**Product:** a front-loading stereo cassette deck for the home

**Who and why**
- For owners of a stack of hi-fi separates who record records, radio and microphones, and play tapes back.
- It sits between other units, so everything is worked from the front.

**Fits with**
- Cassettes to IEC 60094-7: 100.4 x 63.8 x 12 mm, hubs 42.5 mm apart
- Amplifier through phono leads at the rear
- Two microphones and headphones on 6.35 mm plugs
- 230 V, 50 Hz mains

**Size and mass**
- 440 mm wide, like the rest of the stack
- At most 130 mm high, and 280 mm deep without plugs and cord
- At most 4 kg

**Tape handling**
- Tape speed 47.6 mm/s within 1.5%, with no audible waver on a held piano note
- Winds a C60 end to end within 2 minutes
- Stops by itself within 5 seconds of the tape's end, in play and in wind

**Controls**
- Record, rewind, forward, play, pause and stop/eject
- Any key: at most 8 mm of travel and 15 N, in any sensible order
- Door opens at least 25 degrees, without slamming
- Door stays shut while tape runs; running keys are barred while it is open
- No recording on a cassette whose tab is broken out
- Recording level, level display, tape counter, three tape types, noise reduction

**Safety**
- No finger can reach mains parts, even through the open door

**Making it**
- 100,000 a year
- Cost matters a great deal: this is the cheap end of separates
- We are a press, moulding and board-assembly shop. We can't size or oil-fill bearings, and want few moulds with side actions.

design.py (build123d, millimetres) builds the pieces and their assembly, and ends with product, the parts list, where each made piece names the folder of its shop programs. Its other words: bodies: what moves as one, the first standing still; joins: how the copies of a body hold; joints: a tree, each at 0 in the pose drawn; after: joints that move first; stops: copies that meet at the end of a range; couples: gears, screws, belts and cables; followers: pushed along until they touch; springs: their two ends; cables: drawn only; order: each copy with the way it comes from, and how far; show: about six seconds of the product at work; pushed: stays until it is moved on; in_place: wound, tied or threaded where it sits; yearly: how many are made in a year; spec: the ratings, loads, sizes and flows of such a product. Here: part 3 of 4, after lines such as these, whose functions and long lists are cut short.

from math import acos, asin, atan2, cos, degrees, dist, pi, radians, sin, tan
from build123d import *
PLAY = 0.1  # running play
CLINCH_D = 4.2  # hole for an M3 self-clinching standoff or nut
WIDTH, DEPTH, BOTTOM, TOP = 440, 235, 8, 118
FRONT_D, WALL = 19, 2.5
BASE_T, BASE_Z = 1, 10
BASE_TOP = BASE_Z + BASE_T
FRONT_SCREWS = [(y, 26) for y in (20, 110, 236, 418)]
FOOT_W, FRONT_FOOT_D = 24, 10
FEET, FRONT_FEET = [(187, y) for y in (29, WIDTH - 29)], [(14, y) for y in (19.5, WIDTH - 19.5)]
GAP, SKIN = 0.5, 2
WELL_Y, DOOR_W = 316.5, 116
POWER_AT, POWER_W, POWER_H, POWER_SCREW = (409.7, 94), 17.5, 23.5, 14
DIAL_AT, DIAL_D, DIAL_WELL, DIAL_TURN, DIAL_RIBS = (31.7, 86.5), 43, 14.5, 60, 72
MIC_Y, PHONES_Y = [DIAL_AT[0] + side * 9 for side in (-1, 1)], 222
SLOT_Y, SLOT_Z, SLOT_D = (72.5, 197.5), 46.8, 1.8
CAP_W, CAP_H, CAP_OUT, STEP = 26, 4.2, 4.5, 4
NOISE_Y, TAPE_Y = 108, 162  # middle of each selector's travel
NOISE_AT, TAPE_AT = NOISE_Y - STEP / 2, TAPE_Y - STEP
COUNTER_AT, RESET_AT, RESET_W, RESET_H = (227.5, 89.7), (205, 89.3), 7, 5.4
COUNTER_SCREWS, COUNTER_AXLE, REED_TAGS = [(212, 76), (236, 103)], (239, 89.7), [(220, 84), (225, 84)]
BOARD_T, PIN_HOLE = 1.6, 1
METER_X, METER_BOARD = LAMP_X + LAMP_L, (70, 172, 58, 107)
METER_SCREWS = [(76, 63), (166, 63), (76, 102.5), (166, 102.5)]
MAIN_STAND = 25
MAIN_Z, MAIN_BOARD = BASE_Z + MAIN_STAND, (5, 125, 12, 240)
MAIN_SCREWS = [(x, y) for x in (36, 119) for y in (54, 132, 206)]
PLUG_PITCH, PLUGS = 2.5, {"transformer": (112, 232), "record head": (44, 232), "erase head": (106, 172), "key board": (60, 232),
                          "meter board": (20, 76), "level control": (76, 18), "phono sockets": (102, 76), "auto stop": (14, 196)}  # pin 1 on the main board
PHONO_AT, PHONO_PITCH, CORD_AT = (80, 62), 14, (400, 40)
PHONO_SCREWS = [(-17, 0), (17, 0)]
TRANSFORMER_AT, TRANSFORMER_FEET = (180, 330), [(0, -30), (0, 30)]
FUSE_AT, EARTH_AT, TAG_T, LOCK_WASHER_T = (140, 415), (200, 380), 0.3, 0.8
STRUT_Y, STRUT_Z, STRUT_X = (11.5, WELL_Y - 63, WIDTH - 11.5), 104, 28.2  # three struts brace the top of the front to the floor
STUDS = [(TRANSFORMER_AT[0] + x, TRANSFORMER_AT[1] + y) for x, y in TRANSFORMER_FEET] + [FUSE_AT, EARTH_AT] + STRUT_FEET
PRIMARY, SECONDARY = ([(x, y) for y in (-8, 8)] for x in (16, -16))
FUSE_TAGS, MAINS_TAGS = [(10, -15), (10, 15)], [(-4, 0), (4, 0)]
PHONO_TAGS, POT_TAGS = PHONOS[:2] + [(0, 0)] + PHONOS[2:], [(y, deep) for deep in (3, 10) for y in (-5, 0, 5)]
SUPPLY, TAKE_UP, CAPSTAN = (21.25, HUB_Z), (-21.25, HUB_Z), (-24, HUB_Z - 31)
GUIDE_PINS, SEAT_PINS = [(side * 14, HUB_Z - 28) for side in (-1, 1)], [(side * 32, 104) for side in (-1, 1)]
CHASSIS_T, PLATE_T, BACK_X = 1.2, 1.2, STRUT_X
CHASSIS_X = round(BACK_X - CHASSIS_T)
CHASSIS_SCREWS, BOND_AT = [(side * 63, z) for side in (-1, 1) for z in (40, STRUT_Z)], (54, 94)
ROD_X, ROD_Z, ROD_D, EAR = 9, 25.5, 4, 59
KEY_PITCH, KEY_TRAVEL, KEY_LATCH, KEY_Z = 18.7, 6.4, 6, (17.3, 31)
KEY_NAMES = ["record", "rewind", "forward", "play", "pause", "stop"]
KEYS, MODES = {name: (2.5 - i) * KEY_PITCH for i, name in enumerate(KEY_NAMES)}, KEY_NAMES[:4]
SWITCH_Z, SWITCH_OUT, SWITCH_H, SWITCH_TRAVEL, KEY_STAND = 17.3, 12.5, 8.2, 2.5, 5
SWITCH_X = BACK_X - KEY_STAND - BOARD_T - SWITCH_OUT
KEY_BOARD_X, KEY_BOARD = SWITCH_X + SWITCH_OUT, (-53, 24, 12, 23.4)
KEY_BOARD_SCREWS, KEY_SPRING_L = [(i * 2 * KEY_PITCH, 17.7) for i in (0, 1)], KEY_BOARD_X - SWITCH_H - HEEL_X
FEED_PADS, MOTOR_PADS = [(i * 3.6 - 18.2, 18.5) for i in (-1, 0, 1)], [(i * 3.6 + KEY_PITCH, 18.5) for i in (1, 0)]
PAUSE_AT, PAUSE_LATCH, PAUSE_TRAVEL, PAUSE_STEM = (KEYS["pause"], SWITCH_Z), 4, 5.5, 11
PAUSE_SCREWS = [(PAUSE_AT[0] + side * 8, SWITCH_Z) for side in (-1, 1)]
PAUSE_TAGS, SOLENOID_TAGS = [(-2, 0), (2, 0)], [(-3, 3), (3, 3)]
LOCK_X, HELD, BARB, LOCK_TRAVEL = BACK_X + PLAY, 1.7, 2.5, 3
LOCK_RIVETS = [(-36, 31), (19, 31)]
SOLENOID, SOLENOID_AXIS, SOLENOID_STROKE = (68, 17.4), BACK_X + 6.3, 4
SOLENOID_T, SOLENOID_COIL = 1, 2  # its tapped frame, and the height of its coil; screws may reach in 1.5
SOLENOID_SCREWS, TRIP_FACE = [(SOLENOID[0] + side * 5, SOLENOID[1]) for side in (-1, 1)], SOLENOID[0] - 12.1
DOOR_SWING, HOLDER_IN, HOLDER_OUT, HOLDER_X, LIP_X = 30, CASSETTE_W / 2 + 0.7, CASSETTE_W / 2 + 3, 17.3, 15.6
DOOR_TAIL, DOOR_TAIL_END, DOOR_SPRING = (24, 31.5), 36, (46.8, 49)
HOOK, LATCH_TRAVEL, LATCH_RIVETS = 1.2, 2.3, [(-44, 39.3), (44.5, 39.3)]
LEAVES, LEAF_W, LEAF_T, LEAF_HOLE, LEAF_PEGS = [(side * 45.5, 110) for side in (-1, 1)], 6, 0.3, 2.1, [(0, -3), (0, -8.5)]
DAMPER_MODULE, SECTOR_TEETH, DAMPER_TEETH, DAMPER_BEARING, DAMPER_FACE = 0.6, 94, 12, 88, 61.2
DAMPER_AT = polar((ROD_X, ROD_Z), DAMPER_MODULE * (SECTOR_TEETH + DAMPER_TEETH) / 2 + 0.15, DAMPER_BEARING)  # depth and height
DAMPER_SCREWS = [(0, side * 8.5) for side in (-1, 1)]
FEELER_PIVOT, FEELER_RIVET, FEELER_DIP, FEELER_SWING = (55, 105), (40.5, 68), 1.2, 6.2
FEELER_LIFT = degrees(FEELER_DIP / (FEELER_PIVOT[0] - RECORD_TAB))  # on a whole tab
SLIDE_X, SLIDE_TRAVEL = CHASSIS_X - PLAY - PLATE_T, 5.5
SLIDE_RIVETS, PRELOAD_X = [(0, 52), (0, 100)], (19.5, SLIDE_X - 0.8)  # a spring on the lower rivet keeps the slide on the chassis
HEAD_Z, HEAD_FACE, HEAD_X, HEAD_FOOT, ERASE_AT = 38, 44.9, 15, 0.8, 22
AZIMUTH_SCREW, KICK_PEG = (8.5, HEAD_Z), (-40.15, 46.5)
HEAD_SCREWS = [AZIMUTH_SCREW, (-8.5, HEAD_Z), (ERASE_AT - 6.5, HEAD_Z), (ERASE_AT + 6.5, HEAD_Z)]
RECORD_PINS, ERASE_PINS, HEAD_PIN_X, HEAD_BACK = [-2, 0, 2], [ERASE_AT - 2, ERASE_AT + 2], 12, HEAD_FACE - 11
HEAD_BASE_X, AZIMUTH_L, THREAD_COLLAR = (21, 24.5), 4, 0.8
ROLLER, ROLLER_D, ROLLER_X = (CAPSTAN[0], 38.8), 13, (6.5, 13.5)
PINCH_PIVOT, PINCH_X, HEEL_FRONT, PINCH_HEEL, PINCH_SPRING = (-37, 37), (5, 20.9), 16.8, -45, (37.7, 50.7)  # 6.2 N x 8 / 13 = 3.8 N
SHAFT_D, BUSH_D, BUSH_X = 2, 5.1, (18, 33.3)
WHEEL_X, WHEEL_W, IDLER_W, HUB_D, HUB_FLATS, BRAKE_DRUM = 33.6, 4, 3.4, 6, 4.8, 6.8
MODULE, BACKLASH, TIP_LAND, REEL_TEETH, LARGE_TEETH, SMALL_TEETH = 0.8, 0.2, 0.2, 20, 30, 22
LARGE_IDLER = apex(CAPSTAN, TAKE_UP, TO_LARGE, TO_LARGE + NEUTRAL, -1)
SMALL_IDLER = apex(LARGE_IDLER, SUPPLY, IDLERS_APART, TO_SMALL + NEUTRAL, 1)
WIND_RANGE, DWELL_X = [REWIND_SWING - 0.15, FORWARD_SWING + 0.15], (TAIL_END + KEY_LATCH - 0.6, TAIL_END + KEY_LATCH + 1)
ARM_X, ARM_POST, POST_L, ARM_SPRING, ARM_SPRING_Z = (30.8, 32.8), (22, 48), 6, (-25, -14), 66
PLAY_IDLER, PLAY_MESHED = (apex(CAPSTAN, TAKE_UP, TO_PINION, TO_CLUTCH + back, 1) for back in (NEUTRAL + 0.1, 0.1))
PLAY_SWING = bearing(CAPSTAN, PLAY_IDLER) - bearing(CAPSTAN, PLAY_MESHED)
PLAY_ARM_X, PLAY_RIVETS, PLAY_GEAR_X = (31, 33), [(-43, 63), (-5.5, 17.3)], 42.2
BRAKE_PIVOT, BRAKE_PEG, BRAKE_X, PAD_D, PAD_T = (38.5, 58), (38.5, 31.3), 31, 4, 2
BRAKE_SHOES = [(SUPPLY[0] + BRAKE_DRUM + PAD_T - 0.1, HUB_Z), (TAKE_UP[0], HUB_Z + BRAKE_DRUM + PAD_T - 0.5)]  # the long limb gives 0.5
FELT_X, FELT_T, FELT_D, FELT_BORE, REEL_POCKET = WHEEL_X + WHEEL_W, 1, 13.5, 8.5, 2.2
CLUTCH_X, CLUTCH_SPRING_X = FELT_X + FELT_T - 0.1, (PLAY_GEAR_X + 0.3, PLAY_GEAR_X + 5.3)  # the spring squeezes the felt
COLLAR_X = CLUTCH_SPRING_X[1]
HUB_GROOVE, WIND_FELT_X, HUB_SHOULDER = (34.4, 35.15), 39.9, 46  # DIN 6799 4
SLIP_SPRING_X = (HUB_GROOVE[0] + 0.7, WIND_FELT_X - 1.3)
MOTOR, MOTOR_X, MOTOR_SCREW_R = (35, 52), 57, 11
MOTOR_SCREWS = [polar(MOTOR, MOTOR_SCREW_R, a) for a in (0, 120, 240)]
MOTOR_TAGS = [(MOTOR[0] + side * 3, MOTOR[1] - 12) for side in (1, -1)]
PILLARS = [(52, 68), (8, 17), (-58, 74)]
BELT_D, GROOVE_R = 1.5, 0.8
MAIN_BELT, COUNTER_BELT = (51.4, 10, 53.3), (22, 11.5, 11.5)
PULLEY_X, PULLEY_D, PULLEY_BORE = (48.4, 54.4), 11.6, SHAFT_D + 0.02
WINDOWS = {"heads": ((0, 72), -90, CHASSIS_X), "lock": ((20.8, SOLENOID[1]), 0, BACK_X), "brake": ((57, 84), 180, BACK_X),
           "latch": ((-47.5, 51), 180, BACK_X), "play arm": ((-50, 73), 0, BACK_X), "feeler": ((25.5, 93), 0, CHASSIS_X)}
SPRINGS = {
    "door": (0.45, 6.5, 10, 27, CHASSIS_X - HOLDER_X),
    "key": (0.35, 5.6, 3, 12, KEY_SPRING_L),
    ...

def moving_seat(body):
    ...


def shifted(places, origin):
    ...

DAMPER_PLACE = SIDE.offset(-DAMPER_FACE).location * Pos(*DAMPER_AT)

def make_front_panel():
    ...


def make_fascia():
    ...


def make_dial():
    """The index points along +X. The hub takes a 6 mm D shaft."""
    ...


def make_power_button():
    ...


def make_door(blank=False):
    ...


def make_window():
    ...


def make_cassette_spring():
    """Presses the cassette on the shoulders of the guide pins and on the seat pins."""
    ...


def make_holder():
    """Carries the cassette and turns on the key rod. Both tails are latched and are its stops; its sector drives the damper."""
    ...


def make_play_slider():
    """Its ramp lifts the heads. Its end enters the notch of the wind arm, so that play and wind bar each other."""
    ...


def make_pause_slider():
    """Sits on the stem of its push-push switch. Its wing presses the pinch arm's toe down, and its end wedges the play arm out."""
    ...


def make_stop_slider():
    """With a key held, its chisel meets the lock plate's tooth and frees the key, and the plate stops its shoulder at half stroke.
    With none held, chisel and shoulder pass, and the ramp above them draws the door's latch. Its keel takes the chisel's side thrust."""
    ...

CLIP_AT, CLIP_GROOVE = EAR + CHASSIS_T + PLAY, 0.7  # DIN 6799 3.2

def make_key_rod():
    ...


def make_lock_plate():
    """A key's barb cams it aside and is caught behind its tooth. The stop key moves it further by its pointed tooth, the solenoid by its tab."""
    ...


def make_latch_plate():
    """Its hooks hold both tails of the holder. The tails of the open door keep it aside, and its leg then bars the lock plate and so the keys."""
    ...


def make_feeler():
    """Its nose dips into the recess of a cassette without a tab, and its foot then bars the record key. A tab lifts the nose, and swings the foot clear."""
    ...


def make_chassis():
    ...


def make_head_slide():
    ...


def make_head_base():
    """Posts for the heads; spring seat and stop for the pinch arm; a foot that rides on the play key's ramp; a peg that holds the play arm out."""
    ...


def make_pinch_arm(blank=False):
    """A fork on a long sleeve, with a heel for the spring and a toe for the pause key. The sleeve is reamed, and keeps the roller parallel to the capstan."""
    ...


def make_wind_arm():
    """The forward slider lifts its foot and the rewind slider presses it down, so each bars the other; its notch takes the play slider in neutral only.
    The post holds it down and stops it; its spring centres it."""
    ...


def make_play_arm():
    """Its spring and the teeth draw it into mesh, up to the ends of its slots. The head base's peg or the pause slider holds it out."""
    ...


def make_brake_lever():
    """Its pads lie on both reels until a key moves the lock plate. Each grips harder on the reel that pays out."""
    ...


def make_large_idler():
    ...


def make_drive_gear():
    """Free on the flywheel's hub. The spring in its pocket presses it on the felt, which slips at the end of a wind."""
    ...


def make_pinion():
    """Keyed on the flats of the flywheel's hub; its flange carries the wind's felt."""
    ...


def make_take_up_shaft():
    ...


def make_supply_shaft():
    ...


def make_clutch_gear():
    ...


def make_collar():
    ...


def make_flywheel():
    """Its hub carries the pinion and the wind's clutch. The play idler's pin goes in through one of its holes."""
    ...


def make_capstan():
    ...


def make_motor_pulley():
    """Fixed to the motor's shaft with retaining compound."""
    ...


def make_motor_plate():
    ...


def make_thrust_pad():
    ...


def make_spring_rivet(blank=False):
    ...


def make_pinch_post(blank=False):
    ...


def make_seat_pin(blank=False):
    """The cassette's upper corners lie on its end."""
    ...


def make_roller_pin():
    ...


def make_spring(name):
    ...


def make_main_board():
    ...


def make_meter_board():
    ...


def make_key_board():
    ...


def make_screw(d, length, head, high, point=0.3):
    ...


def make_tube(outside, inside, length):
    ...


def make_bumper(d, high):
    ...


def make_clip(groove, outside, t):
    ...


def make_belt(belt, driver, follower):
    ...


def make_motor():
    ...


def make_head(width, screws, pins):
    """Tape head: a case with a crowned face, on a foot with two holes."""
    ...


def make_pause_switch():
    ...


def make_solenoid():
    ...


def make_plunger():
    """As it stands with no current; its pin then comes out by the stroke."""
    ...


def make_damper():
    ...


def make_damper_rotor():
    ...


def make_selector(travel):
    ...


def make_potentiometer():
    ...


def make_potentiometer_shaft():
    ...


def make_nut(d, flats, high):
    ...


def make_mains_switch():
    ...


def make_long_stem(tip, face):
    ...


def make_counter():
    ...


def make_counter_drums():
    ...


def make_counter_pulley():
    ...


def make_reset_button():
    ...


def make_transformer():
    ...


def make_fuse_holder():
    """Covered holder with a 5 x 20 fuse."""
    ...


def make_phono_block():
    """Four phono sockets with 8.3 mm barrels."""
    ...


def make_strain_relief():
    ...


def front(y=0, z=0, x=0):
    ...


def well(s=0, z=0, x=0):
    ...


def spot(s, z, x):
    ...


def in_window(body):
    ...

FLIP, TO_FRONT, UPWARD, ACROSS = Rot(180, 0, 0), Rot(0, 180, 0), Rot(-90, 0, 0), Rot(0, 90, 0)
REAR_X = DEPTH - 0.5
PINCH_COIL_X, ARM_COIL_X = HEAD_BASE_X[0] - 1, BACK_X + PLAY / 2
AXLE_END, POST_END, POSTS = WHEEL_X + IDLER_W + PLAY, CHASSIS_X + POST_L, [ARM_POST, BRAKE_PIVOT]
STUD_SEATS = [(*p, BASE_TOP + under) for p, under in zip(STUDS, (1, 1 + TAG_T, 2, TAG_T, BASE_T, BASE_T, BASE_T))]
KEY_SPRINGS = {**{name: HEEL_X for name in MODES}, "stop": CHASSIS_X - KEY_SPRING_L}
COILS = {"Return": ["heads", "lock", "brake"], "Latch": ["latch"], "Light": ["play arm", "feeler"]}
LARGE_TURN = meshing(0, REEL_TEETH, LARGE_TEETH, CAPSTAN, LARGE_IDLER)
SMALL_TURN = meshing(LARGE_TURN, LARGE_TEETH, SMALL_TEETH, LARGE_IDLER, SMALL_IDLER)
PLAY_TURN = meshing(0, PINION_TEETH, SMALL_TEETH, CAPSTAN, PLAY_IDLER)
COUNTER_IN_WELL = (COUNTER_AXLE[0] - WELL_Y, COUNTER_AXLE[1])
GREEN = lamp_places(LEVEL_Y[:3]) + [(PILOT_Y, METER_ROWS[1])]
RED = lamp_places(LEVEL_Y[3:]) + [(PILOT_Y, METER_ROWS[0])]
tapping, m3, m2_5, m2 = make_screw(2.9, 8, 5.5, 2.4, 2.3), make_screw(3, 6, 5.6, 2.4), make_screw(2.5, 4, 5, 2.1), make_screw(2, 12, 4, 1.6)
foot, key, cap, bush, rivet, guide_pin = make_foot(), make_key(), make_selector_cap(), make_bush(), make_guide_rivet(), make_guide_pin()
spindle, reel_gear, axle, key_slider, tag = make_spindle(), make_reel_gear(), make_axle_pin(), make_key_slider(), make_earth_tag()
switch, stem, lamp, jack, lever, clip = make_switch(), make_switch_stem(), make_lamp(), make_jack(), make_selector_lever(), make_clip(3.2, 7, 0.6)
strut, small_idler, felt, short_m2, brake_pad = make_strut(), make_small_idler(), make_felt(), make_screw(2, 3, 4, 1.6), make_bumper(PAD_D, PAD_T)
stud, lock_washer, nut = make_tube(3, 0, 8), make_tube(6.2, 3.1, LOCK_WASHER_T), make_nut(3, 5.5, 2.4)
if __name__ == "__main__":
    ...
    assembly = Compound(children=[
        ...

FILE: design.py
        *[Pos(*p) * foot for p in FEET],  # Foot
        *[Pos(*p, BOTTOM) * make_bumper(FRONT_FOOT_D, BOTTOM) for p in FRONT_FEET],  # Front foot
        *[Pos(*p, BASE_Z - WALL) * FLIP * tapping for p in FEET],  # Foot screw

        front() * make_front_panel(),  # Front panel-1
        *[front(*p, FRONT_D + BASE_T) * tapping for p in FRONT_SCREWS],  # Front screw
        *[Pos(STRUT_X, y, BASE_TOP) * strut for y in STRUT_Y[:2]],  # Strut
        Pos(STRUT_X, STRUT_Y[2], BASE_TOP) * Location((0, 0, 0), (1, 0, 1), 180) * strut,  # Strut-3
        *[front(y, STRUT_Z, STRUT_X + BASE_T) * tapping for y in STRUT_Y],  # Strut screw
        front() * make_fascia(),  # Fascia-1
        front(*DIAL_AT) * make_dial(),  # Dial-1
        front(*DIAL_AT) * make_potentiometer(),  # Potentiometer-1
        front(*DIAL_AT) * make_potentiometer_shaft(),  # Potentiometer shaft-1
        front(*DIAL_AT, DIAL_WELL - 2) * make_nut(7, 10, 2),  # Potentiometer nut-1
        front(*POWER_AT) * make_power_button(),  # Power button-1
        front(*POWER_AT) * make_mains_switch(),  # Mains switch-1
        front(*POWER_AT) * make_long_stem(SKIN, FRONT_D),  # Mains switch stem-1
        *[front(POWER_AT[0] + side * POWER_SCREW, POWER_AT[1], FRONT_D + 1) * tapping for side in (-1, 1)],  # Switch screw
        front() * make_counter(),  # Counter-1
        front(*COUNTER_AT, 11.5) * ACROSS * make_counter_drums(),  # Counter drums-1
        front(*COUNTER_AXLE) * make_counter_pulley(),  # Counter pulley-1
        front() * make_reset_button(),  # Reset button-1
        *[front(*p, METER_X + 2) * tapping for p in COUNTER_SCREWS],  # Counter screw
        front(0, 0, METER_X + BOARD_T) * TO_FRONT * make_meter_board(),  # Meter board-1
        *[front(*p, METER_X) * TO_FRONT * lamp for p in GREEN],  # Green LED
        *[front(*p, METER_X) * TO_FRONT * lamp for p in RED],  # Red LED
        *[front(*p, METER_X + BOARD_T) * tapping for p in METER_SCREWS],  # Meter screw
        Pos(0, 0, MAIN_Z) * make_main_board(),  # Main board-1

        *[Pos(*p, BASE_Z) * make_tube(CLINCH_D, 3, MAIN_STAND) for p in MAIN_SCREWS],  # Board standoff
        *[Pos(*p, MAIN_Z + BOARD_T) * m3 for p in MAIN_SCREWS],  # Board screw
        *[front(y) * jack for y in MIC_Y],  # Mic jack
        front(PHONES_Y) * jack,  # Jack-1
        front(TAPE_Y) * make_selector(2 * STEP),  # Tape switch-1
        front(TAPE_AT) * lever,  # Tape switch lever-1
        front(NOISE_Y) * make_selector(STEP),  # Noise switch-1
        front(NOISE_AT) * lever,  # Noise switch lever-1
        *[front(y, SLOT_Z) * cap for y in (TAPE_AT, NOISE_AT)],  # Selector cap
        Pos(*TRANSFORMER_AT, BASE_TOP) * make_transformer(),  # Transformer-1
        Pos(*FUSE_AT, BASE_TOP) * make_fuse_holder(),  # Fuse holder-1
        *[Pos(*p, BASE_Z) * stud for p in STUDS],  # Stud
        *[Pos(x, y, z - TAG_T) * tag for x, y, z in STUD_SEATS[1:4:2]],  # Earth tag
        *[Pos(*p) * lock_washer for p in STUD_SEATS],  # Lock washer
        *[Pos(x, y, z + LOCK_WASHER_T) * nut for x, y, z in STUD_SEATS],  # Nut
        front(*PHONO_AT, REAR_X - BASE_T) * make_phono_block(),  # Phono sockets-1
        *[front(*p, REAR_X) * tapping for p in shifted(PHONO_SCREWS, PHONO_AT)],  # Phono screw
        front(*CORD_AT, REAR_X) * make_strain_relief(),  # Strain relief-1
        well() * make_chassis(),  # Chassis-1
        well(*BOND_AT, CHASSIS_X) * stud,  # Stud-8
        well(*BOND_AT, BACK_X) * tag,  # Earth tag-3
        well(*BOND_AT, BACK_X + TAG_T) * lock_washer,  # Lock washer-8
        well(*BOND_AT, BACK_X + TAG_T + LOCK_WASHER_T) * nut,  # Nut-8
        *[well(*p, BACK_X) * tapping for p in CHASSIS_SCREWS if p != (STRUT_Y[1] - WELL_Y, STRUT_Z)],  # Chassis screw
        *[well(*p) * bush for p in (CAPSTAN, TAKE_UP, SUPPLY)],  # Bush
        *[well(*p, CHASSIS_X) * guide_pin for p in GUIDE_PINS],  # Guide pin
        *[well(*p, CHASSIS_X) * make_seat_pin() for p in SEAT_PINS],  # Seat pin
        *[well(*p, CHASSIS_X) * rivet for p in (SLIDE_RIVETS[1], FEELER_PIVOT, FEELER_RIVET)],  # Guide rivet
        *[well(*p, BACK_X) * FLIP * rivet for p in LOCK_RIVETS + LATCH_RIVETS + PLAY_RIVETS],  # Guide rivet
        well() * make_lock_plate(),  # Lock plate-1
        well() * make_latch_plate(),  # Latch plate-1
        well() * make_feeler(),  # Record feeler-1
        *[in_window(body) * make_spring("return") for body in COILS["Return"]],  # Return spring
        in_window("latch") * make_spring("latch"),  # Latch spring-1
        *[in_window(body) * make_spring("light") for body in COILS["Light"]],  # Light spring
        well(*SOLENOID) * make_solenoid(),  # Solenoid-1
        well(*SOLENOID, SOLENOID_AXIS) * ACROSS * make_plunger(),  # Solenoid plunger-1
        *[well(*p, CHASSIS_X) * FLIP * make_screw(2, 2.5, 4, 1.6) for p in SOLENOID_SCREWS],  # Solenoid screw, thread lock
        *[well(*p, CHASSIS_X) * FLIP * short_m2 for p in PAUSE_SCREWS],  # Unit screw, thread lock
        well() * DAMPER_PLACE * make_damper(),  # Door damper-1
        well() * DAMPER_PLACE * Rot(0, 0, DAMPER_BEARING + 180 / DAMPER_TEETH) * make_damper_rotor(),  # Damper pinion-1
        *[well() * DAMPER_PLACE * Pos(*p, -1.2) * FLIP * short_m2 for p in DAMPER_SCREWS],  # Damper screw
        well() * make_head_slide(),  # Head slide-1
        well(*SLIDE_RIVETS[0], CHASSIS_X) * make_spring_rivet(),  # Spring rivet-1
        well(*SLIDE_RIVETS[0], PRELOAD_X[0]) * make_spring("preload"),  # Preload spring-1
        well(*SLIDE_RIVETS[0], PRELOAD_X[1]) * make_tube(9, 4.3, 0.8),  # Slide washer-1
        well() * make_head_base(),  # Head base-1
        well() * make_head(11, HEAD_SCREWS[:2], RECORD_PINS),  # Record head-1
        well() * make_head(8, HEAD_SCREWS[2:], ERASE_PINS),  # Erase head-1
        *[well(*p, HEAD_X) * FLIP * m2 for p in HEAD_SCREWS],  # Head screw, thread lock
        well(*AZIMUTH_SCREW, HEAD_X + HEAD_FOOT) * make_spring("azimuth"),  # Azimuth spring-1
        well() * make_pinch_arm(),  # Pinch arm-1
        well(*ROLLER, ROLLER_X[0]) * make_tube(ROLLER_D, SHAFT_D + 0.06, ROLLER_X[1] - ROLLER_X[0]),  # Pinch roller-1
        well(*ROLLER, PINCH_X[0]) * make_roller_pin(),  # Roller pin-1
        well(*PINCH_PIVOT, SLIDE_X) * make_pinch_post(),  # Pinch post-1
        well(PINCH_HEEL, PINCH_SPRING[0], PINCH_COIL_X) * UPWARD * make_spring("pinch"),  # Pinch spring-1
        *[well(*p, BACK_X) * FLIP * make_tube(CLINCH_D, 3, KEY_STAND) for p in KEY_BOARD_SCREWS],  # Key standoff
        well(0, 0, KEY_BOARD_X + BOARD_T) * TO_FRONT * make_key_board(),  # Key board-1
        *[well(*p, KEY_BOARD_X) * FLIP * m3 for p in KEY_BOARD_SCREWS],  # Key board screw
        *[well(KEYS[k], SWITCH_Z, KEY_BOARD_X) * TO_FRONT * switch for k in MODES],  # Key switch
        *[well(KEYS[k], SWITCH_Z, KEY_BOARD_X) * TO_FRONT * stem for k in MODES],  # Key switch stem
        well(*PAUSE_AT) * make_pause_switch(),  # Pause switch-1
        well(*PAUSE_AT) * make_long_stem(PAUSE_STEM, BACK_X),  # Pause switch stem-1
        *[well(s) * key for s in KEYS.values()],  # Key
        *[well(KEYS[k]) * key_slider for k in ("record", "rewind", "forward")],  # Key slider
        well(KEYS["play"]) * make_play_slider(),  # Play slider-1
        well(KEYS["stop"]) * make_stop_slider(),  # Stop slider-1
        well(KEYS["pause"]) * make_pause_slider(),  # Pause slider-1
        *[well(KEYS[k], SWITCH_Z, x) * make_spring("key") for k, x in KEY_SPRINGS.items()],  # Key spring
        well(0, ROD_Z, ROD_X) * ACROSS * make_key_rod(),  # Key rod-1
        *[well(side * (CLIP_AT + CLIP_GROOVE / 2) - 0.3, ROD_Z, ROD_X) * ACROSS * Rot(0, 0, 180) * clip for side in (-1, 1)],  # Rod clip
        well() * make_holder(),  # Cassette holder-1
        well() * make_door(),  # Door-1
        well() * make_window(),  # Window-1
        *[well(*p, SKIN) * make_cassette_spring() for p in LEAVES],  # Cassette spring
        well(*DOOR_SPRING, HOLDER_X) * make_spring("door"),  # Door spring-1
        well() * make_wind_arm(),  # Wind arm-1
        well() * make_play_arm(),  # Play arm-1
        well() * make_brake_lever(),  # Brake lever-1
        well(*BRAKE_SHOES[0], BRAKE_X) * ACROSS * brake_pad,  # Brake pad-1
        well(*BRAKE_SHOES[1], BRAKE_X) * UPWARD * brake_pad,  # Brake pad-2
        *[well(*p, CHASSIS_X) * make_tube(CLINCH_D, 3, POST_L) for p in POSTS],  # Arm post
        *[well(*p, POST_END) * make_tube(7, 3.2, 0.5) for p in POSTS],  # Arm washer
        *[well(*p, POST_END + 0.5) * m3 for p in POSTS],  # Arm screw, thread lock
        well(ARM_SPRING[0], ARM_SPRING_Z, ARM_COIL_X) * ACROSS * make_spring("wind"),  # Wind spring-1
        well(*LARGE_IDLER, WHEEL_X) * Rot(0, 0, LARGE_TURN) * make_large_idler(),  # Large idler-1
        well(*SMALL_IDLER, WHEEL_X) * Rot(0, 0, SMALL_TURN) * small_idler,  # Small idler-1
        well(*PLAY_IDLER, PLAY_GEAR_X) * Rot(0, 0, PLAY_TURN) * small_idler,  # Small idler-2
        *[well(*p, AXLE_END) * FLIP * axle for p in (LARGE_IDLER, SMALL_IDLER)],  # Axle pin
        well(*PLAY_IDLER, PLAY_GEAR_X + IDLER_W + PLAY) * FLIP * axle,  # Axle pin-3
        well(*CAPSTAN) * make_drive_gear(),  # Drive gear-1
        well(*CAPSTAN) * make_pinion(),  # Pinion-1
        well(*CAPSTAN, SLIP_SPRING_X[0]) * make_spring("slip"),  # Slip spring-1
        well(*CAPSTAN, HUB_GROOVE[0]) * Rot(0, 0, 90) * make_clip(4, 9, 0.7),  # Hub clip-1
        *[well(*p) * spindle for p in (TAKE_UP, SUPPLY)],  # Spindle
        *[well(*p, WHEEL_X) * reel_gear for p in (TAKE_UP, SUPPLY)],  # Reel gear
        well(*TAKE_UP) * make_take_up_shaft(),  # Take-up shaft-1
        well(*SUPPLY) * make_supply_shaft(),  # Supply shaft-1
        well(*SUPPLY, BACK_X) * make_spring("drag"),  # Drag spring-1
        well(*TAKE_UP, FELT_X) * felt,  # Clutch felt-1
        well(*CAPSTAN, WIND_FELT_X - 0.1) * felt,  # Clutch felt-2
        well(*TAKE_UP) * make_clutch_gear(),  # Clutch gear-1
        well(*TAKE_UP, PLAY_GEAR_X) * make_tube(5, 2.2, 0.3),  # Clutch washer-1
        well(*TAKE_UP, CLUTCH_SPRING_X[0]) * make_spring("clutch"),  # Clutch spring-1
        well(*TAKE_UP, COLLAR_X) * make_collar(),  # Collar-1
        well(*CAPSTAN) * make_capstan(),  # Capstan-1
        well(*CAPSTAN) * make_flywheel(),  # Flywheel-1
        *[well(*p, CHASSIS_X) * make_tube(CLINCH_D, 3, MOTOR_X - CHASSIS_X) for p in PILLARS],  # Pillar
        well() * make_motor_plate(),  # Motor plate-1
        *[well(*p, MOTOR_X + CHASSIS_T) * m3 for p in PILLARS],  # Plate screw, thread lock
        well(*CAPSTAN) * make_thrust_pad(),  # Thrust pad-1
        well() * make_motor(),  # Motor-1
        well(*MOTOR, PULLEY_X[0]) * make_tube(SHAFT_D, 0, 30),  # Motor shaft-1
        *[well(*p, MOTOR_X) * FLIP * m2_5 for p in MOTOR_SCREWS],  # Motor screw, thread lock
        well(*MOTOR) * make_motor_pulley(),  # Motor pulley-1
        well() * make_belt(MAIN_BELT, MOTOR, CAPSTAN),  # Capstan belt-1
        well() * make_belt(COUNTER_BELT, TAKE_UP, COUNTER_IN_WELL),  # Counter belt-1
    ])

# The product
X, Y, Z = [1, 0, 0], [0, 1, 0], [0, 0, 1]
AHEAD, RIGHT, DOWN = [-1, 0, 0], [0, -1, 0], [0, 0, -1]
BLACK, ZINC, NATURAL = "#232427 plastic", "zinc steel", "white plastic"


def made(material, finish, *names, **more):
    return {n: {"folder": n.lower().replace(" ", "_").replace("-", "_"), "material": material, "finish": finish, **more} for n in names}


def bought(what, *names, **more):
    return {n: {"bought": what, **more} for n in names}


def copies(name, last, first=1):
    return [f"{name}-{i}" for i in range(first, last + 1)]


def thread(d, pitch, at, z0, z1, male=False):
    return {"male": male, "d": d, "pitch": pitch, "from": [*at, z0], "to": [*at, z1]}


def joint(name, kind, at, axis, on="frame", **more):
    return {"name": name, "type": kind, "on": on, "moves": name, "at": at, "axis": axis, **more}


def put(way, *names, travel=60):
    return {"put": list(names), "from": way, "travel": travel}


def group(name, first, *steps):
    return {"group": name, "steps": [{"put": first}, *steps]}


def coil(name, body0, start, body1, end, number=1, **more):
    return {"copy": f"{name} spring-{number}", "from": [body0, start], "to": [body1, end], **more}


def wire(d, colour, *points, first="frame"):
    """Points with the wire's direction at each."""
    return {"d": d, "finish": f"{colour} plastic", "through": [["frame" if i else first, list(at), way] for i, (at, way) in enumerate(points)]}


def leads(starts, leaving, ends, arriving, *via, first="frame"):
    """Wires that run side by side."""
    return [wire(1, colour, (start, leaving), *[((x + i, y, z), way) for (x, y, z), way in via], (end, arriving), first=first)
            for i, (start, end, colour) in enumerate(zip(starts, ends, ("red", "white", "black", "yellow", "orange", "grey")))]


def plug_pins(name, order=range(5)):
    return [(PLUGS[name][0] + i * PLUG_PITCH, PLUGS[name][1], MAIN_Z + BOARD_T) for i in order]


def belt_name(belt, driver, follower):
    span, slope = dist(driver, follower), asin((belt[2] - belt[1]) / 2 / dist(driver, follower))
    fitted = 2 * span * cos(slope) + belt[1] * (pi / 2 - slope) + belt[2] * (pi / 2 + slope)
    return f"round rubber belt {BELT_D} mm, endless, {fitted / 1.08:.0f} long"


PUSH_PUSH = f"push-push switch with frame and return spring, break contact (closed when out), 30 V 0.1 A, locks at {PAUSE_LATCH} of {PAUSE_TRAVEL} mm"
PUSH_SOLENOID = f"push solenoid with return spring, 12 ohm, for pulses of 12 to 24 V, 6 N at 1 A and 1.2 mm, frame 20 x 12 x 11, stroke {SOLENOID_STROKE}"

RUBBER_BELT = dict(material="rubber CR", finish="black rubber", grams=0.4, flexible=True)
STEMS, SWITCHES = copies("Key switch stem", 4), copies("Key switch", 4)
LAMPS = copies("Green LED", 7) + copies("Red LED", 5)
KEY = dict(zip(KEY_NAMES, copies("Key", 6)))
SLIDER = dict(zip(KEY_NAMES, [*copies("Key slider", 3), "Play slider-1", "Pause slider-1", "Stop slider-1"]))
JACKS, ROD_AT = [*copies("Mic jack", 2), "Jack-1"], spot(0, ROD_Z, ROD_X)
# Terminals, and the lanes that the wires take under the transport
CORD_END, MAINS_LANE, HEAD_LANE, KEY_LANE = (REAR_X - 11, *CORD_AT), 424, 12.3, 13.5
ON_FUSE = [(*p, BASE_TOP + 6.5) for p in shifted(FUSE_TAGS, FUSE_AT)]
ON_SWITCH = [(FRONT_D + 30, *p) for p in shifted(MAINS_TAGS, POWER_AT)]
ON_PRIMARY, ON_SECONDARY = ([(*p, BASE_TOP + 40) for p in shifted(tags, TRANSFORMER_AT)] for tags in (PRIMARY, SECONDARY))
ON_FEED, ON_MOTOR_PADS = ([spot(*p, KEY_BOARD_X + BOARD_T) for p in pads] for pads in (FEED_PADS, MOTOR_PADS))
ON_RECORD, ON_ERASE = ([spot(s, HEAD_BACK - 1.5, HEAD_PIN_X) for s in pins] for pins in (RECORD_PINS, ERASE_PINS))
ON_BOND, ON_EARTH = ((x + 10.5, y, z) for x, y, z in STUD_SEATS[1:4:2])
ON_MOTOR = [spot(*p, MOTOR_X + CHASSIS_T + 29) for p in MOTOR_TAGS]
ON_PAUSE, ON_SOLENOID = [spot(*p, BACK_X + 28) for p in shifted(PAUSE_TAGS, PAUSE_AT)], [spot(*p, BACK_X + 14) for p in shifted(SOLENOID_TAGS, SOLENOID)]
ON_PHONO = [(REAR_X - BASE_T - 13, *p) for p in shifted(PHONO_TAGS, PHONO_AT)]
ON_POT = [(DIAL_WELL + SKIN + deep, DIAL_AT[0] + y, DIAL_AT[1] - 18) for y, deep in POT_TAGS]

product = {
    "name": "Stereo cassette deck",
    "yearly": 100000,
    "pieces": {
        **made("steel DC01", "#222327 paint", "Cover"),
        **made("galvanised steel DX51D", ZINC, "Base", "Strut", "Motor plate"),
        **made("galvanised steel DX51D", ZINC, "Chassis", threads=[
            {"male": False, "d": 2, "pitch": 0.4, "from": [DAMPER_FACE, z, x], "to": [DAMPER_FACE - CHASSIS_T - THREAD_COLLAR, z, x]} for x, z in shifted(DAMPER_SCREWS, DAMPER_AT)]),
        **made("steel DC01", ZINC, "Lock plate", "Latch plate"),
        **made("stainless spring steel 301", "stainless steel", "Cassette spring", flexible=True),
        **made("steel DC01", ZINC, "Head slide", threads=[thread(2, 0.4, p, SLIDE_X - THREAD_COLLAR, SLIDE_X + PLATE_T) for p in HEAD_SCREWS]),
        **made("ABS V0", "#2b2c2f plastic", "Front panel"),
        **made("ABS", "#2b2c2f plastic", "Door", set=True),
        **made("ABS", "#2b2c2f plastic", "Key", "Dial", "Power button", "Selector cap"),
        **made("ABS", BLACK, "Fascia", "Cassette holder", "Key slider", "Play slider", "Stop slider", "Pause slider", "Brake lever"),
        **made("acrylic", "clear", "Window"),
        **made("TPE", "black rubber", "Foot"),
        **made("acetal (POM)", NATURAL, "Head base", "Pinch arm", "Wind arm", "Play arm", "Record feeler", "Drive gear", "Pinion", "Small idler", "Reel gear", "Clutch gear", "Collar"),
        **made("PA6", NATURAL, "Large idler"),
        **made("acetal (POM)", BLACK, "Spindle"),
        **made("stainless steel 304", "stainless steel", "Take-up shaft", "Supply shaft"),
        **made("felt", "white felt", "Clutch felt"),
        **made("PET", NATURAL, "Thrust pad"),
        **made("zinc", "zinc", "Flywheel"),
        **made("stainless steel 420", "stainless steel", "Capstan"),
        **made("free-cutting steel 11SMnPb30", ZINC, "Key rod"),
        **made("sintered bronze", "bronze", "Bush"),
        **made("brass C360", "brass", "Motor pulley"),
        **made("cold-heading steel C10C", "nickel", "Guide rivet", "Spring rivet", "Pinch post", "Guide pin", "Seat pin", set=True),
        **made("cold-heading steel C10C", "nickel", "Axle pin", "Roller pin"),
        **made("spring steel", "steel", *[f"{name.capitalize()} spring" for name in SPRINGS]),
        **made("FR4", "green", "Main board", "Meter board", "Key board"),
        **bought("ISO7045 M3x6", "Cover screw", finish="brass"),
        **bought("CLINCH M3", "Clinch nut"),
        **bought("TAPPING 2.9x8", "Foot screw", "Meter screw", "Phono screw", "Front screw", "Switch screw", "Counter screw", "Chassis screw", "Strut screw"),
        **bought("ISO7045 M3x6", "Board screw", "Key board screw", "Plate screw, thread lock", "Arm screw, thread lock"),
        **bought("ISO7089 M3", "Arm washer"),
        **bought("ISO7089 M2", "Clutch washer"),
        **bought("NYLON M4", "Slide washer"),
        **bought("ISO7045 M2x3", "Unit screw, thread lock", "Damper screw"),
        **bought("ISO7045 M2x2.5", "Solenoid screw, thread lock"),
        **bought("STUD M3x8", "Stud"),
        **bought("ISO4032 M3", "Nut"),
        **bought("spring lock washer M3, DIN 127 B, 3.1 x 6.2 x 0.8", "Lock washer", material="spring steel", finish=ZINC, grams=0.1),
        **bought("ISO7045 M2.5x4", "Motor screw, thread lock"),
        **bought("ISO7045 M2x12", "Head screw, thread lock"),
        **bought(f"STANDOFF M3x{MAIN_STAND}", "Board standoff"),
        **bought(f"STANDOFF M3x{KEY_STAND}", "Key standoff"),
        **bought(f"STANDOFF M3x{POST_L}", "Arm post"),
        **bought(f"STANDOFF M3x{MOTOR_X - CHASSIS_X}", "Pillar"),
        **bought(f"FOOT {FRONT_FOOT_D}x{BOTTOM}", "Front foot"),
        **bought(f"FOOT {PAD_D}x{PAD_T}", "Brake pad"),
        **bought("DIN6799 3.2", "Rod clip", flexible=True),
        **bought("DIN6799 4", "Hub clip", flexible=True),
        **bought(belt_name(MAIN_BELT, MOTOR, CAPSTAN), "Capstan belt", **RUBBER_BELT),
        **bought(belt_name(COUNTER_BELT, TAKE_UP, COUNTER_IN_WELL), "Counter belt", **RUBBER_BELT),
        **bought("cassette motor 12 V 1 W, 2400 rpm, with governor", "Motor", material="steel", finish=ZINC, grams=60,
                 threads=[thread(2.5, 0.45, p, MOTOR_X + CHASSIS_T, MOTOR_X + CHASSIS_T + 4) for p in MOTOR_SCREWS]),
        **bought("cassette motor 12 V 1 W, 2400 rpm, with governor", "Motor shaft", material="steel", finish="steel", grams=0.8),
        **bought("stereo record/play tape head, 250 ohm", "Record head", material="steel", finish="chrome", grams=5),
        **bought("ferrite erase head, 330 uH", "Erase head", material="pbt", finish=BLACK, grams=2),
        **bought("pinch roller 13 x 7, bore 2", "Pinch roller", material="rubber", finish="black rubber", grams=1.2),
        **bought("three-digit tape counter with reset and reed switch, 4 pulses a turn", "Counter", material="ps", finish=BLACK, grams=9),
        **bought("three-digit tape counter with reset and reed switch, 4 pulses a turn", "Counter drums", "Counter pulley", "Reset button", material="pom", finish=BLACK, grams=1),
        **bought("PCB latching push switch 8.5 x 8.5, momentary version", "Key switch", material="pa66", finish=BLACK, grams=1),
        **bought("PCB latching push switch 8.5 x 8.5, momentary version", "Key switch stem", material="pom", finish=NATURAL, grams=0.1),
        **bought(PUSH_PUSH, "Pause switch", material="pa66", finish=BLACK, grams=3,
                 threads=[thread(2, 0.4, (s - PAUSE_AT[0], 0), BACK_X, BACK_X + 1.6) for s, _ in PAUSE_SCREWS]),
        **bought(PUSH_PUSH, "Pause switch stem", material="pom", finish=NATURAL, grams=0.4),
        **bought(PUSH_SOLENOID, "Solenoid", material="zinc steel", finish=ZINC, grams=10,
                 threads=[thread(2, 0.4, (s - SOLENOID[0], 0), BACK_X, BACK_X + SOLENOID_T) for s, _ in SOLENOID_SCREWS]),
        **bought(PUSH_SOLENOID, "Solenoid plunger", material="steel", finish="steel", grams=2),
        **bought("rotary oil damper 10 mm, 4 mN m at 20 rpm, pinion 12 teeth, module 0.6", "Door damper", "Damper pinion", material="pom", finish=NATURAL, grams=0.3),
        **bought("slide switch, 2 poles, 3 detents, right-angled", "Tape switch", "Tape switch lever", material="pa66", finish=BLACK, grams=1),
        **bought("slide switch, 2 poles, 2 detents, right-angled", "Noise switch", "Noise switch lever", material="pa66", finish=BLACK, grams=1),
        **bought("push-push mains switch 250 V 3 A", "Mains switch", material="pbt", finish=BLACK, grams=8),
        **bought("push-push mains switch 250 V 3 A", "Mains switch stem", material="pom", finish=NATURAL, grams=0.5),
        **bought("twin potentiometer 16 mm, 2 x 50k log, D shaft 15, M7", "Potentiometer", material="zinc steel", finish=ZINC, grams=9,
                 threads=[thread(7, 0.75, (0, 0), DIAL_WELL + SKIN - 7, DIAL_WELL + SKIN - 1, True)]),
        **bought("twin potentiometer 16 mm, 2 x 50k log, D shaft 15, M7", "Potentiometer shaft", material="aluminium", finish="aluminium", grams=1.6),
        **bought("thin panel nut M7x0.75, hexagon 10, 2 thick, brass", "Potentiometer nut", material="brass", finish="nickel", grams=0.8, threads=[thread(7, 0.75, (0, 0), 0, 2)]),
        **bought("jack socket 6.35 mm for boards, 10 mm nose", "Jack", material="pa66", finish=BLACK, grams=6),
        **bought("jack socket 6.35 mm for boards, 10 mm nose, mono, tip shorted without a plug", "Mic jack", material="pa66", finish=BLACK, grams=6),
        **bought("rectangular LED 5 x 2, green", "Green LED", material="epoxy", finish="#9fc79a plastic", grams=0.2),
        **bought("rectangular LED 5 x 2, red", "Red LED", material="epoxy", finish="#b8606a plastic", grams=0.2),
        **bought("mains transformer EI 48, 230 V to 14 V, 10 VA, with thermal fuse", "Transformer", material="steel", finish=ZINC, grams=320),
        **bought("covered fuse holder with fuse 5 x 20, T 100 mA 250 V", "Fuse holder", material="pa66", finish=BLACK, grams=5),
        **bought("solder tag M3, straight", "Earth tag", material="brass", finish="tinned", grams=0.1),
        **bought("block of four phono sockets", "Phono sockets", material="pbt", finish="nickel", grams=14),
        **bought("snap-in cord bushing for a 6.8 mm mains cord", "Strain relief", material="pa6", finish=BLACK, grams=1.5),
    },
    "bodies": {
        "frame": ["Base-1"],
        "door": ["Cassette holder-1", "Door-1", "Window-1", *copies("Cassette spring", 2)],
        "damper": ["Damper pinion-1"],
        **{name: [KEY[name], SLIDER[name]] + ["Pause switch stem-1"] * (name == "pause") for name in KEY_NAMES},
        **{f"{name} switch": [copy] for name, copy in zip(MODES, STEMS)},
        "lock": ["Lock plate-1"],
        "latch": ["Latch plate-1"],
        "solenoid": ["Solenoid plunger-1"],
        "feeler": ["Record feeler-1"],
        "brake": ["Brake lever-1", *copies("Brake pad", 2)],
        "heads": ["Head slide-1", "Head base-1", "Record head-1", "Erase head-1", "Azimuth spring-1", "Pinch post-1", *copies("Head screw, thread lock", 4)],
        "pinch": ["Pinch arm-1", "Roller pin-1"],
        "roller": ["Pinch roller-1"],
        "motor": ["Motor shaft-1", "Motor pulley-1"],
        "capstan": ["Capstan-1", "Flywheel-1", "Pinion-1", "Clutch felt-2", "Hub clip-1"],
        "wind clutch": ["Drive gear-1"],
        "play arm": ["Play arm-1", "Axle pin-3"],
        "play idler": ["Small idler-2"],
        "clutch": ["Clutch gear-1", "Clutch washer-1"],
        "take-up": ["Take-up shaft-1", "Spindle-1", "Reel gear-1", "Collar-1", "Clutch felt-1"],
        "supply": ["Supply shaft-1", "Spindle-2", "Reel gear-2"],
        "wind": ["Wind arm-1", *copies("Axle pin", 2)],
        "large idler": ["Large idler-1"],
        "small idler": ["Small idler-1"],
        "counter": ["Counter pulley-1"],
        "reset": ["Reset button-1"],
        "level": ["Dial-1", "Potentiometer shaft-1"],
        "power": ["Power button-1", "Mains switch stem-1"],
        "tape type": ["Selector cap-1", "Tape switch lever-1"],
        "noise reduction": ["Selector cap-2", "Noise switch lever-1"],
    },
    "joins": [  # standoffs, studs, nuts and post clinch themselves in the sheet; pins and reel shafts are knurled; knobs have crush ribs
        *[[copy, "Base-1", "press"] for copy in copies("Board standoff", 6) + copies("Stud", 7) + copies("Clinch nut", 4)],
        *[[copy, "Chassis-1", "press"] for copy in copies("Bush", 3) + copies("Key standoff", 2) + copies("Pillar", 3) + copies("Arm post", 2) + ["Stud-8"]],
        *[[copy, "Chassis-1", "stake"] for copy in copies("Guide rivet", 9) + copies("Guide pin", 2) + copies("Seat pin", 2) + ["Spring rivet-1"]],
        ["Pinch post-1", "Head slide-1", "stake"], *[["Door-1", copy, "stake"] for copy in copies("Cassette spring", 2)],
        *[[copy, "Brake lever-1", "glue"] for copy in copies("Brake pad", 2)],
        *[[copy, "Main board-1", "solder"] for copy in JACKS + ["Tape switch-1", "Noise switch-1"]],
        *[[copy, "Meter board-1", "solder"] for copy in LAMPS],
        *[[copy, "Key board-1", "solder"] for copy in SWITCHES],
        *[[a, b, "press"] for a, b in (
            ("Dial-1", "Potentiometer shaft-1"), ("Power button-1", "Mains switch stem-1"),
            ("Selector cap-1", "Tape switch lever-1"), ("Selector cap-2", "Noise switch lever-1"), ("Pause slider-1", "Pause switch stem-1"),
            ("Roller pin-1", "Pinch arm-1"), ("Axle pin-1", "Wind arm-1"), ("Axle pin-2", "Wind arm-1"), ("Axle pin-3", "Play arm-1"),
            ("Capstan-1", "Flywheel-1"), ("Take-up shaft-1", "Spindle-1"),
            ("Take-up shaft-1", "Reel gear-1"), ("Take-up shaft-1", "Collar-1"), ("Supply shaft-1", "Spindle-2"), ("Supply shaft-1", "Reel gear-2"))],
        *[[KEY[name], SLIDER[name], "glue"] for name in KEY_NAMES],
        ["Fascia-1", "Front panel-1", "glue"], ["Window-1", "Door-1", "glue"], ["Door-1", "Cassette holder-1", "snap"],
        ["Motor pulley-1", "Motor shaft-1", "glue"], ["Thrust pad-1", "Motor plate-1", "glue"],
        *[[copy, "Front panel-1", "glue"] for copy in copies("Front foot", 2)], ["Strain relief-1", "Base-1", "snap"],
    ],
    "joints": [
        joint("door", "hinge", ROD_AT, RIGHT, range=[-1, DOOR_SWING], after={"stop": KEY_TRAVEL}),
        joint("damper", "hinge", spot(DAMPER_FACE, DAMPER_AT[1], DAMPER_AT[0]), RIGHT),
        *[joint(name, "slide", spot(KEYS[name], ROD_Z, ROD_X), X, range=[0, KEY_TRAVEL], holds_by=[SLIDER[name], "Lock plate-1"], **first)
          for name, first in zip(MODES, ({"after": {"feeler": FEELER_LIFT}}, {}, {}, {}))],
        joint("pause", "slide", spot(KEYS["pause"], ROD_Z, ROD_X), X, range=[0, PAUSE_TRAVEL], holds_by=["Pause switch stem-1", "Pause switch-1"], after={"play": KEY_LATCH}),
        joint("stop", "slide", spot(KEYS["stop"], ROD_Z, ROD_X), X, range=[0, KEY_TRAVEL]),
        *[joint(f"{name} switch", "slide", spot(KEYS[name], SWITCH_Z, SWITCH_X), X, range=[0, SWITCH_TRAVEL]) for name in MODES],
        joint("lock", "slide", spot(*LOCK_RIVETS[0], LOCK_X), RIGHT, range=[0, LOCK_TRAVEL]),
        joint("latch", "slide", spot(*LATCH_RIVETS[0], LOCK_X), Y, range=[0, LATCH_TRAVEL]),
        joint("solenoid", "slide", spot(*SOLENOID, SOLENOID_AXIS), RIGHT, range=[0, SOLENOID_STROKE]),
        joint("feeler", "hinge", spot(*FEELER_PIVOT, SLIDE_X), AHEAD, range=[0, FEELER_SWING]),
        joint("brake", "hinge", spot(*BRAKE_PIVOT, ARM_X[0]), AHEAD, range=[0, degrees(LOCK_TRAVEL / dist(BRAKE_PEG, BRAKE_PIVOT))]),
        joint("heads", "slide", spot(0, HEAD_Z, SLIDE_X), Z, range=[0, SLIDE_TRAVEL]),
        joint("pinch", "hinge", spot(*PINCH_PIVOT, HEEL_FRONT), AHEAD, "heads", range=[0, 10]),
        joint("roller", "hinge", spot(*ROLLER, ROLLER_X[0]), X, "pinch"),
        joint("motor", "hinge", spot(*MOTOR, MOTOR_X), AHEAD),
        joint("capstan", "hinge", spot(*CAPSTAN, CHASSIS_X), AHEAD),
        joint("wind clutch", "hinge", spot(*CAPSTAN, WIND_FELT_X), AHEAD, "capstan", holds_by=["Clutch felt-2", "Drive gear-1"]),
        joint("play arm", "hinge", spot(*CAPSTAN, PLAY_ARM_X[0]), AHEAD, range=[0, PLAY_SWING]),
        joint("play idler", "hinge", spot(*PLAY_IDLER, PLAY_GEAR_X), AHEAD, "play arm"),
        joint("clutch", "hinge", spot(*TAKE_UP, CLUTCH_X), AHEAD),
        # The take-up shaft runs in its bush and carries the clutch gear; its joint is the slip between the two
        joint("take-up", "hinge", spot(*TAKE_UP, CHASSIS_X), AHEAD, "clutch", holds_by=["Clutch felt-1", "Clutch gear-1"]),
        joint("supply", "hinge", spot(*SUPPLY, CHASSIS_X), AHEAD),
        joint("wind", "hinge", spot(*CAPSTAN, ARM_X[0]), X, range=WIND_RANGE),
        joint("large idler", "hinge", spot(*LARGE_IDLER, WHEEL_X), AHEAD, "wind"),
        joint("small idler", "hinge", spot(*SMALL_IDLER, WHEEL_X), AHEAD, "wind"),
        joint("counter", "hinge", spot(*COUNTER_IN_WELL, 15), AHEAD),
        joint("reset", "slide", [0, *RESET_AT], X, range=[0, 3]),
        joint("level", "hinge", [DIAL_WELL, *DIAL_AT], X, range=[-DIAL_TURN, 300 - DIAL_TURN], holds_by=["Potentiometer shaft-1", "Potentiometer-1"]),
        joint("power", "slide", [0, *POWER_AT], X, range=[0, 3]),
        joint("tape type", "slide", [0, TAPE_AT, SLOT_Z], Y, range=[0, 2 * STEP], holds_by=["Tape switch lever-1", "Tape switch-1"]),
        joint("noise reduction", "slide", [0, NOISE_AT, SLOT_Z], Y, range=[0, STEP], holds_by=["Noise switch lever-1", "Noise switch-1"]),
    ],
    "stops": [
        *[{"joint": "door", "at": at, "between": ["Cassette holder-1", "Chassis-1"]} for at in (-1, DOOR_SWING)],
        *[{"joint": "wind", "at": at, "between": ["Wind arm-1", "Arm post-1"]} for at in WIND_RANGE],
        {"joint": "play arm", "at": PLAY_SWING, "between": ["Play arm-1", "Guide rivet-8"]},
        *[{"joint": "feeler", "at": at, "between": ["Record feeler-1", "Guide rivet-3"]} for at in (0, FEELER_SWING)],
        *[{"joint": name, "at": 0, "between": [copy, "Key rod-1"]} for name, copy in SLIDER.items()],
        *[{"joint": name, "at": KEY_TRAVEL, "between": [SLIDER[name], "Chassis-1"]} for name in (*MODES, "stop")],
    ],
    "couples": [
        {"follows": "capstan", "drive": "motor", "between": ["Flywheel-1", "Motor pulley-1"], "belt": "Capstan belt-1"},
        # The counter follows the spindle, slip included, and turns its drums through its own worm
        {"follows": "counter", "drive": "clutch", "between": ["Counter pulley-1", "Spindle-1"], "belt": "Counter belt-1"},
        {"follows": "small idler", "drive": "large idler", "ratio": -LARGE_TEETH / SMALL_TEETH, "between": ["Small idler-1", "Large idler-1"]},
        {"follows": "damper", "drive": "door", "ratio": -SECTOR_TEETH / DAMPER_TEETH, "between": ["Damper pinion-1", "Cassette holder-1"]},
    ],

    "followers": [
        *[{"joint": f"{name} switch", "between": [stem, SLIDER[name]], "toward": -1} for name, stem in zip(MODES, STEMS)],
        # While a key is held, the stop slider's chisel moves the lock plate too; with none held it passes the plate's tooth
        {"joint": "lock", "between": ["Lock plate-1", *[SLIDER[name] for name in MODES], "Solenoid plunger-1"], "toward": -1},
        {"joint": "latch", "between": ["Latch plate-1", SLIDER["stop"], "Cassette holder-1"], "toward": -1},
        {"joint": "brake", "between": ["Brake lever-1", "Lock plate-1"], "toward": -1},
        {"joint": "heads", "between": ["Head base-1", SLIDER["play"]], "toward": -1},
        # The pinch arm rests with its roller on the capstan, 0.5 short of the pause slider's wing, until that comes over its toe
        {"joint": "pinch", "between": ["Pinch roller-1", "Capstan-1"], "toward": -1},
        {"joint": "pinch", "between": ["Pinch arm-1", SLIDER["pause"]], "toward": -1},
        {"joint": "play arm", "between": ["Play arm-1", "Head base-1", SLIDER["pause"]], "toward": 1},
        # The arm's spring centres it when the key lets go
        {"joint": "wind", "between": ["Wind arm-1", SLIDER["forward"], SLIDER["rewind"]], "pushed": True},
        # The large idler and the play idler are always in mesh, and roll round their drivers as the arms swing
        {"joint": "large idler", "between": ["Large idler-1", "Drive gear-1"], "pushed": True},
        {"joint": "play idler", "between": ["Small idler-2", "Pinion-1"], "pushed": True},
        {"joint": "clutch", "between": ["Clutch gear-1", "Small idler-2"], "pushed": True},
        {"joint": "take-up", "between": ["Reel gear-1", "Large idler-1"], "pushed": True},
        {"joint": "supply", "between": ["Reel gear-2", "Small idler-1"], "pushed": True},
    ],
    "springs": [
        coil("Door", "door", spot(*DOOR_SPRING, HOLDER_X), "frame", spot(*DOOR_SPRING, CHASSIS_X)),
        *[coil(name, "frame", spot(*WINDOWS[body][0], WINDOWS[body][2]), body, spot(*moving_seat(body)[0], WINDOWS[body][2]), i)
          for name, bodies in COILS.items() for i, body in enumerate(bodies, 1)],
        coil("Pinch", "pinch", spot(PINCH_HEEL, PINCH_SPRING[0], PINCH_COIL_X), "heads", spot(PINCH_HEEL, PINCH_SPRING[1], PINCH_COIL_X)),
        coil("Clutch", "clutch", spot(*TAKE_UP, CLUTCH_SPRING_X[0]), "take-up", spot(*TAKE_UP, COLLAR_X)),
        coil("Slip", "capstan", spot(*CAPSTAN, SLIP_SPRING_X[0]), "wind clutch", spot(*CAPSTAN, SLIP_SPRING_X[1])),
        coil("Wind", "frame", spot(ARM_SPRING[0], ARM_SPRING_Z, ARM_COIL_X), "wind", spot(ARM_SPRING[1], ARM_SPRING_Z, ARM_COIL_X), window=True),
        coil("Drag", "frame", spot(*SUPPLY, BACK_X), "supply", spot(*SUPPLY, WHEEL_X + REEL_POCKET)),
        *[coil("Key", name, spot(KEYS[name], SWITCH_Z, x), "frame", spot(KEYS[name], SWITCH_Z, x + KEY_SPRING_L), i) for i, (name, x) in enumerate(KEY_SPRINGS.items(), 1)],
    ],
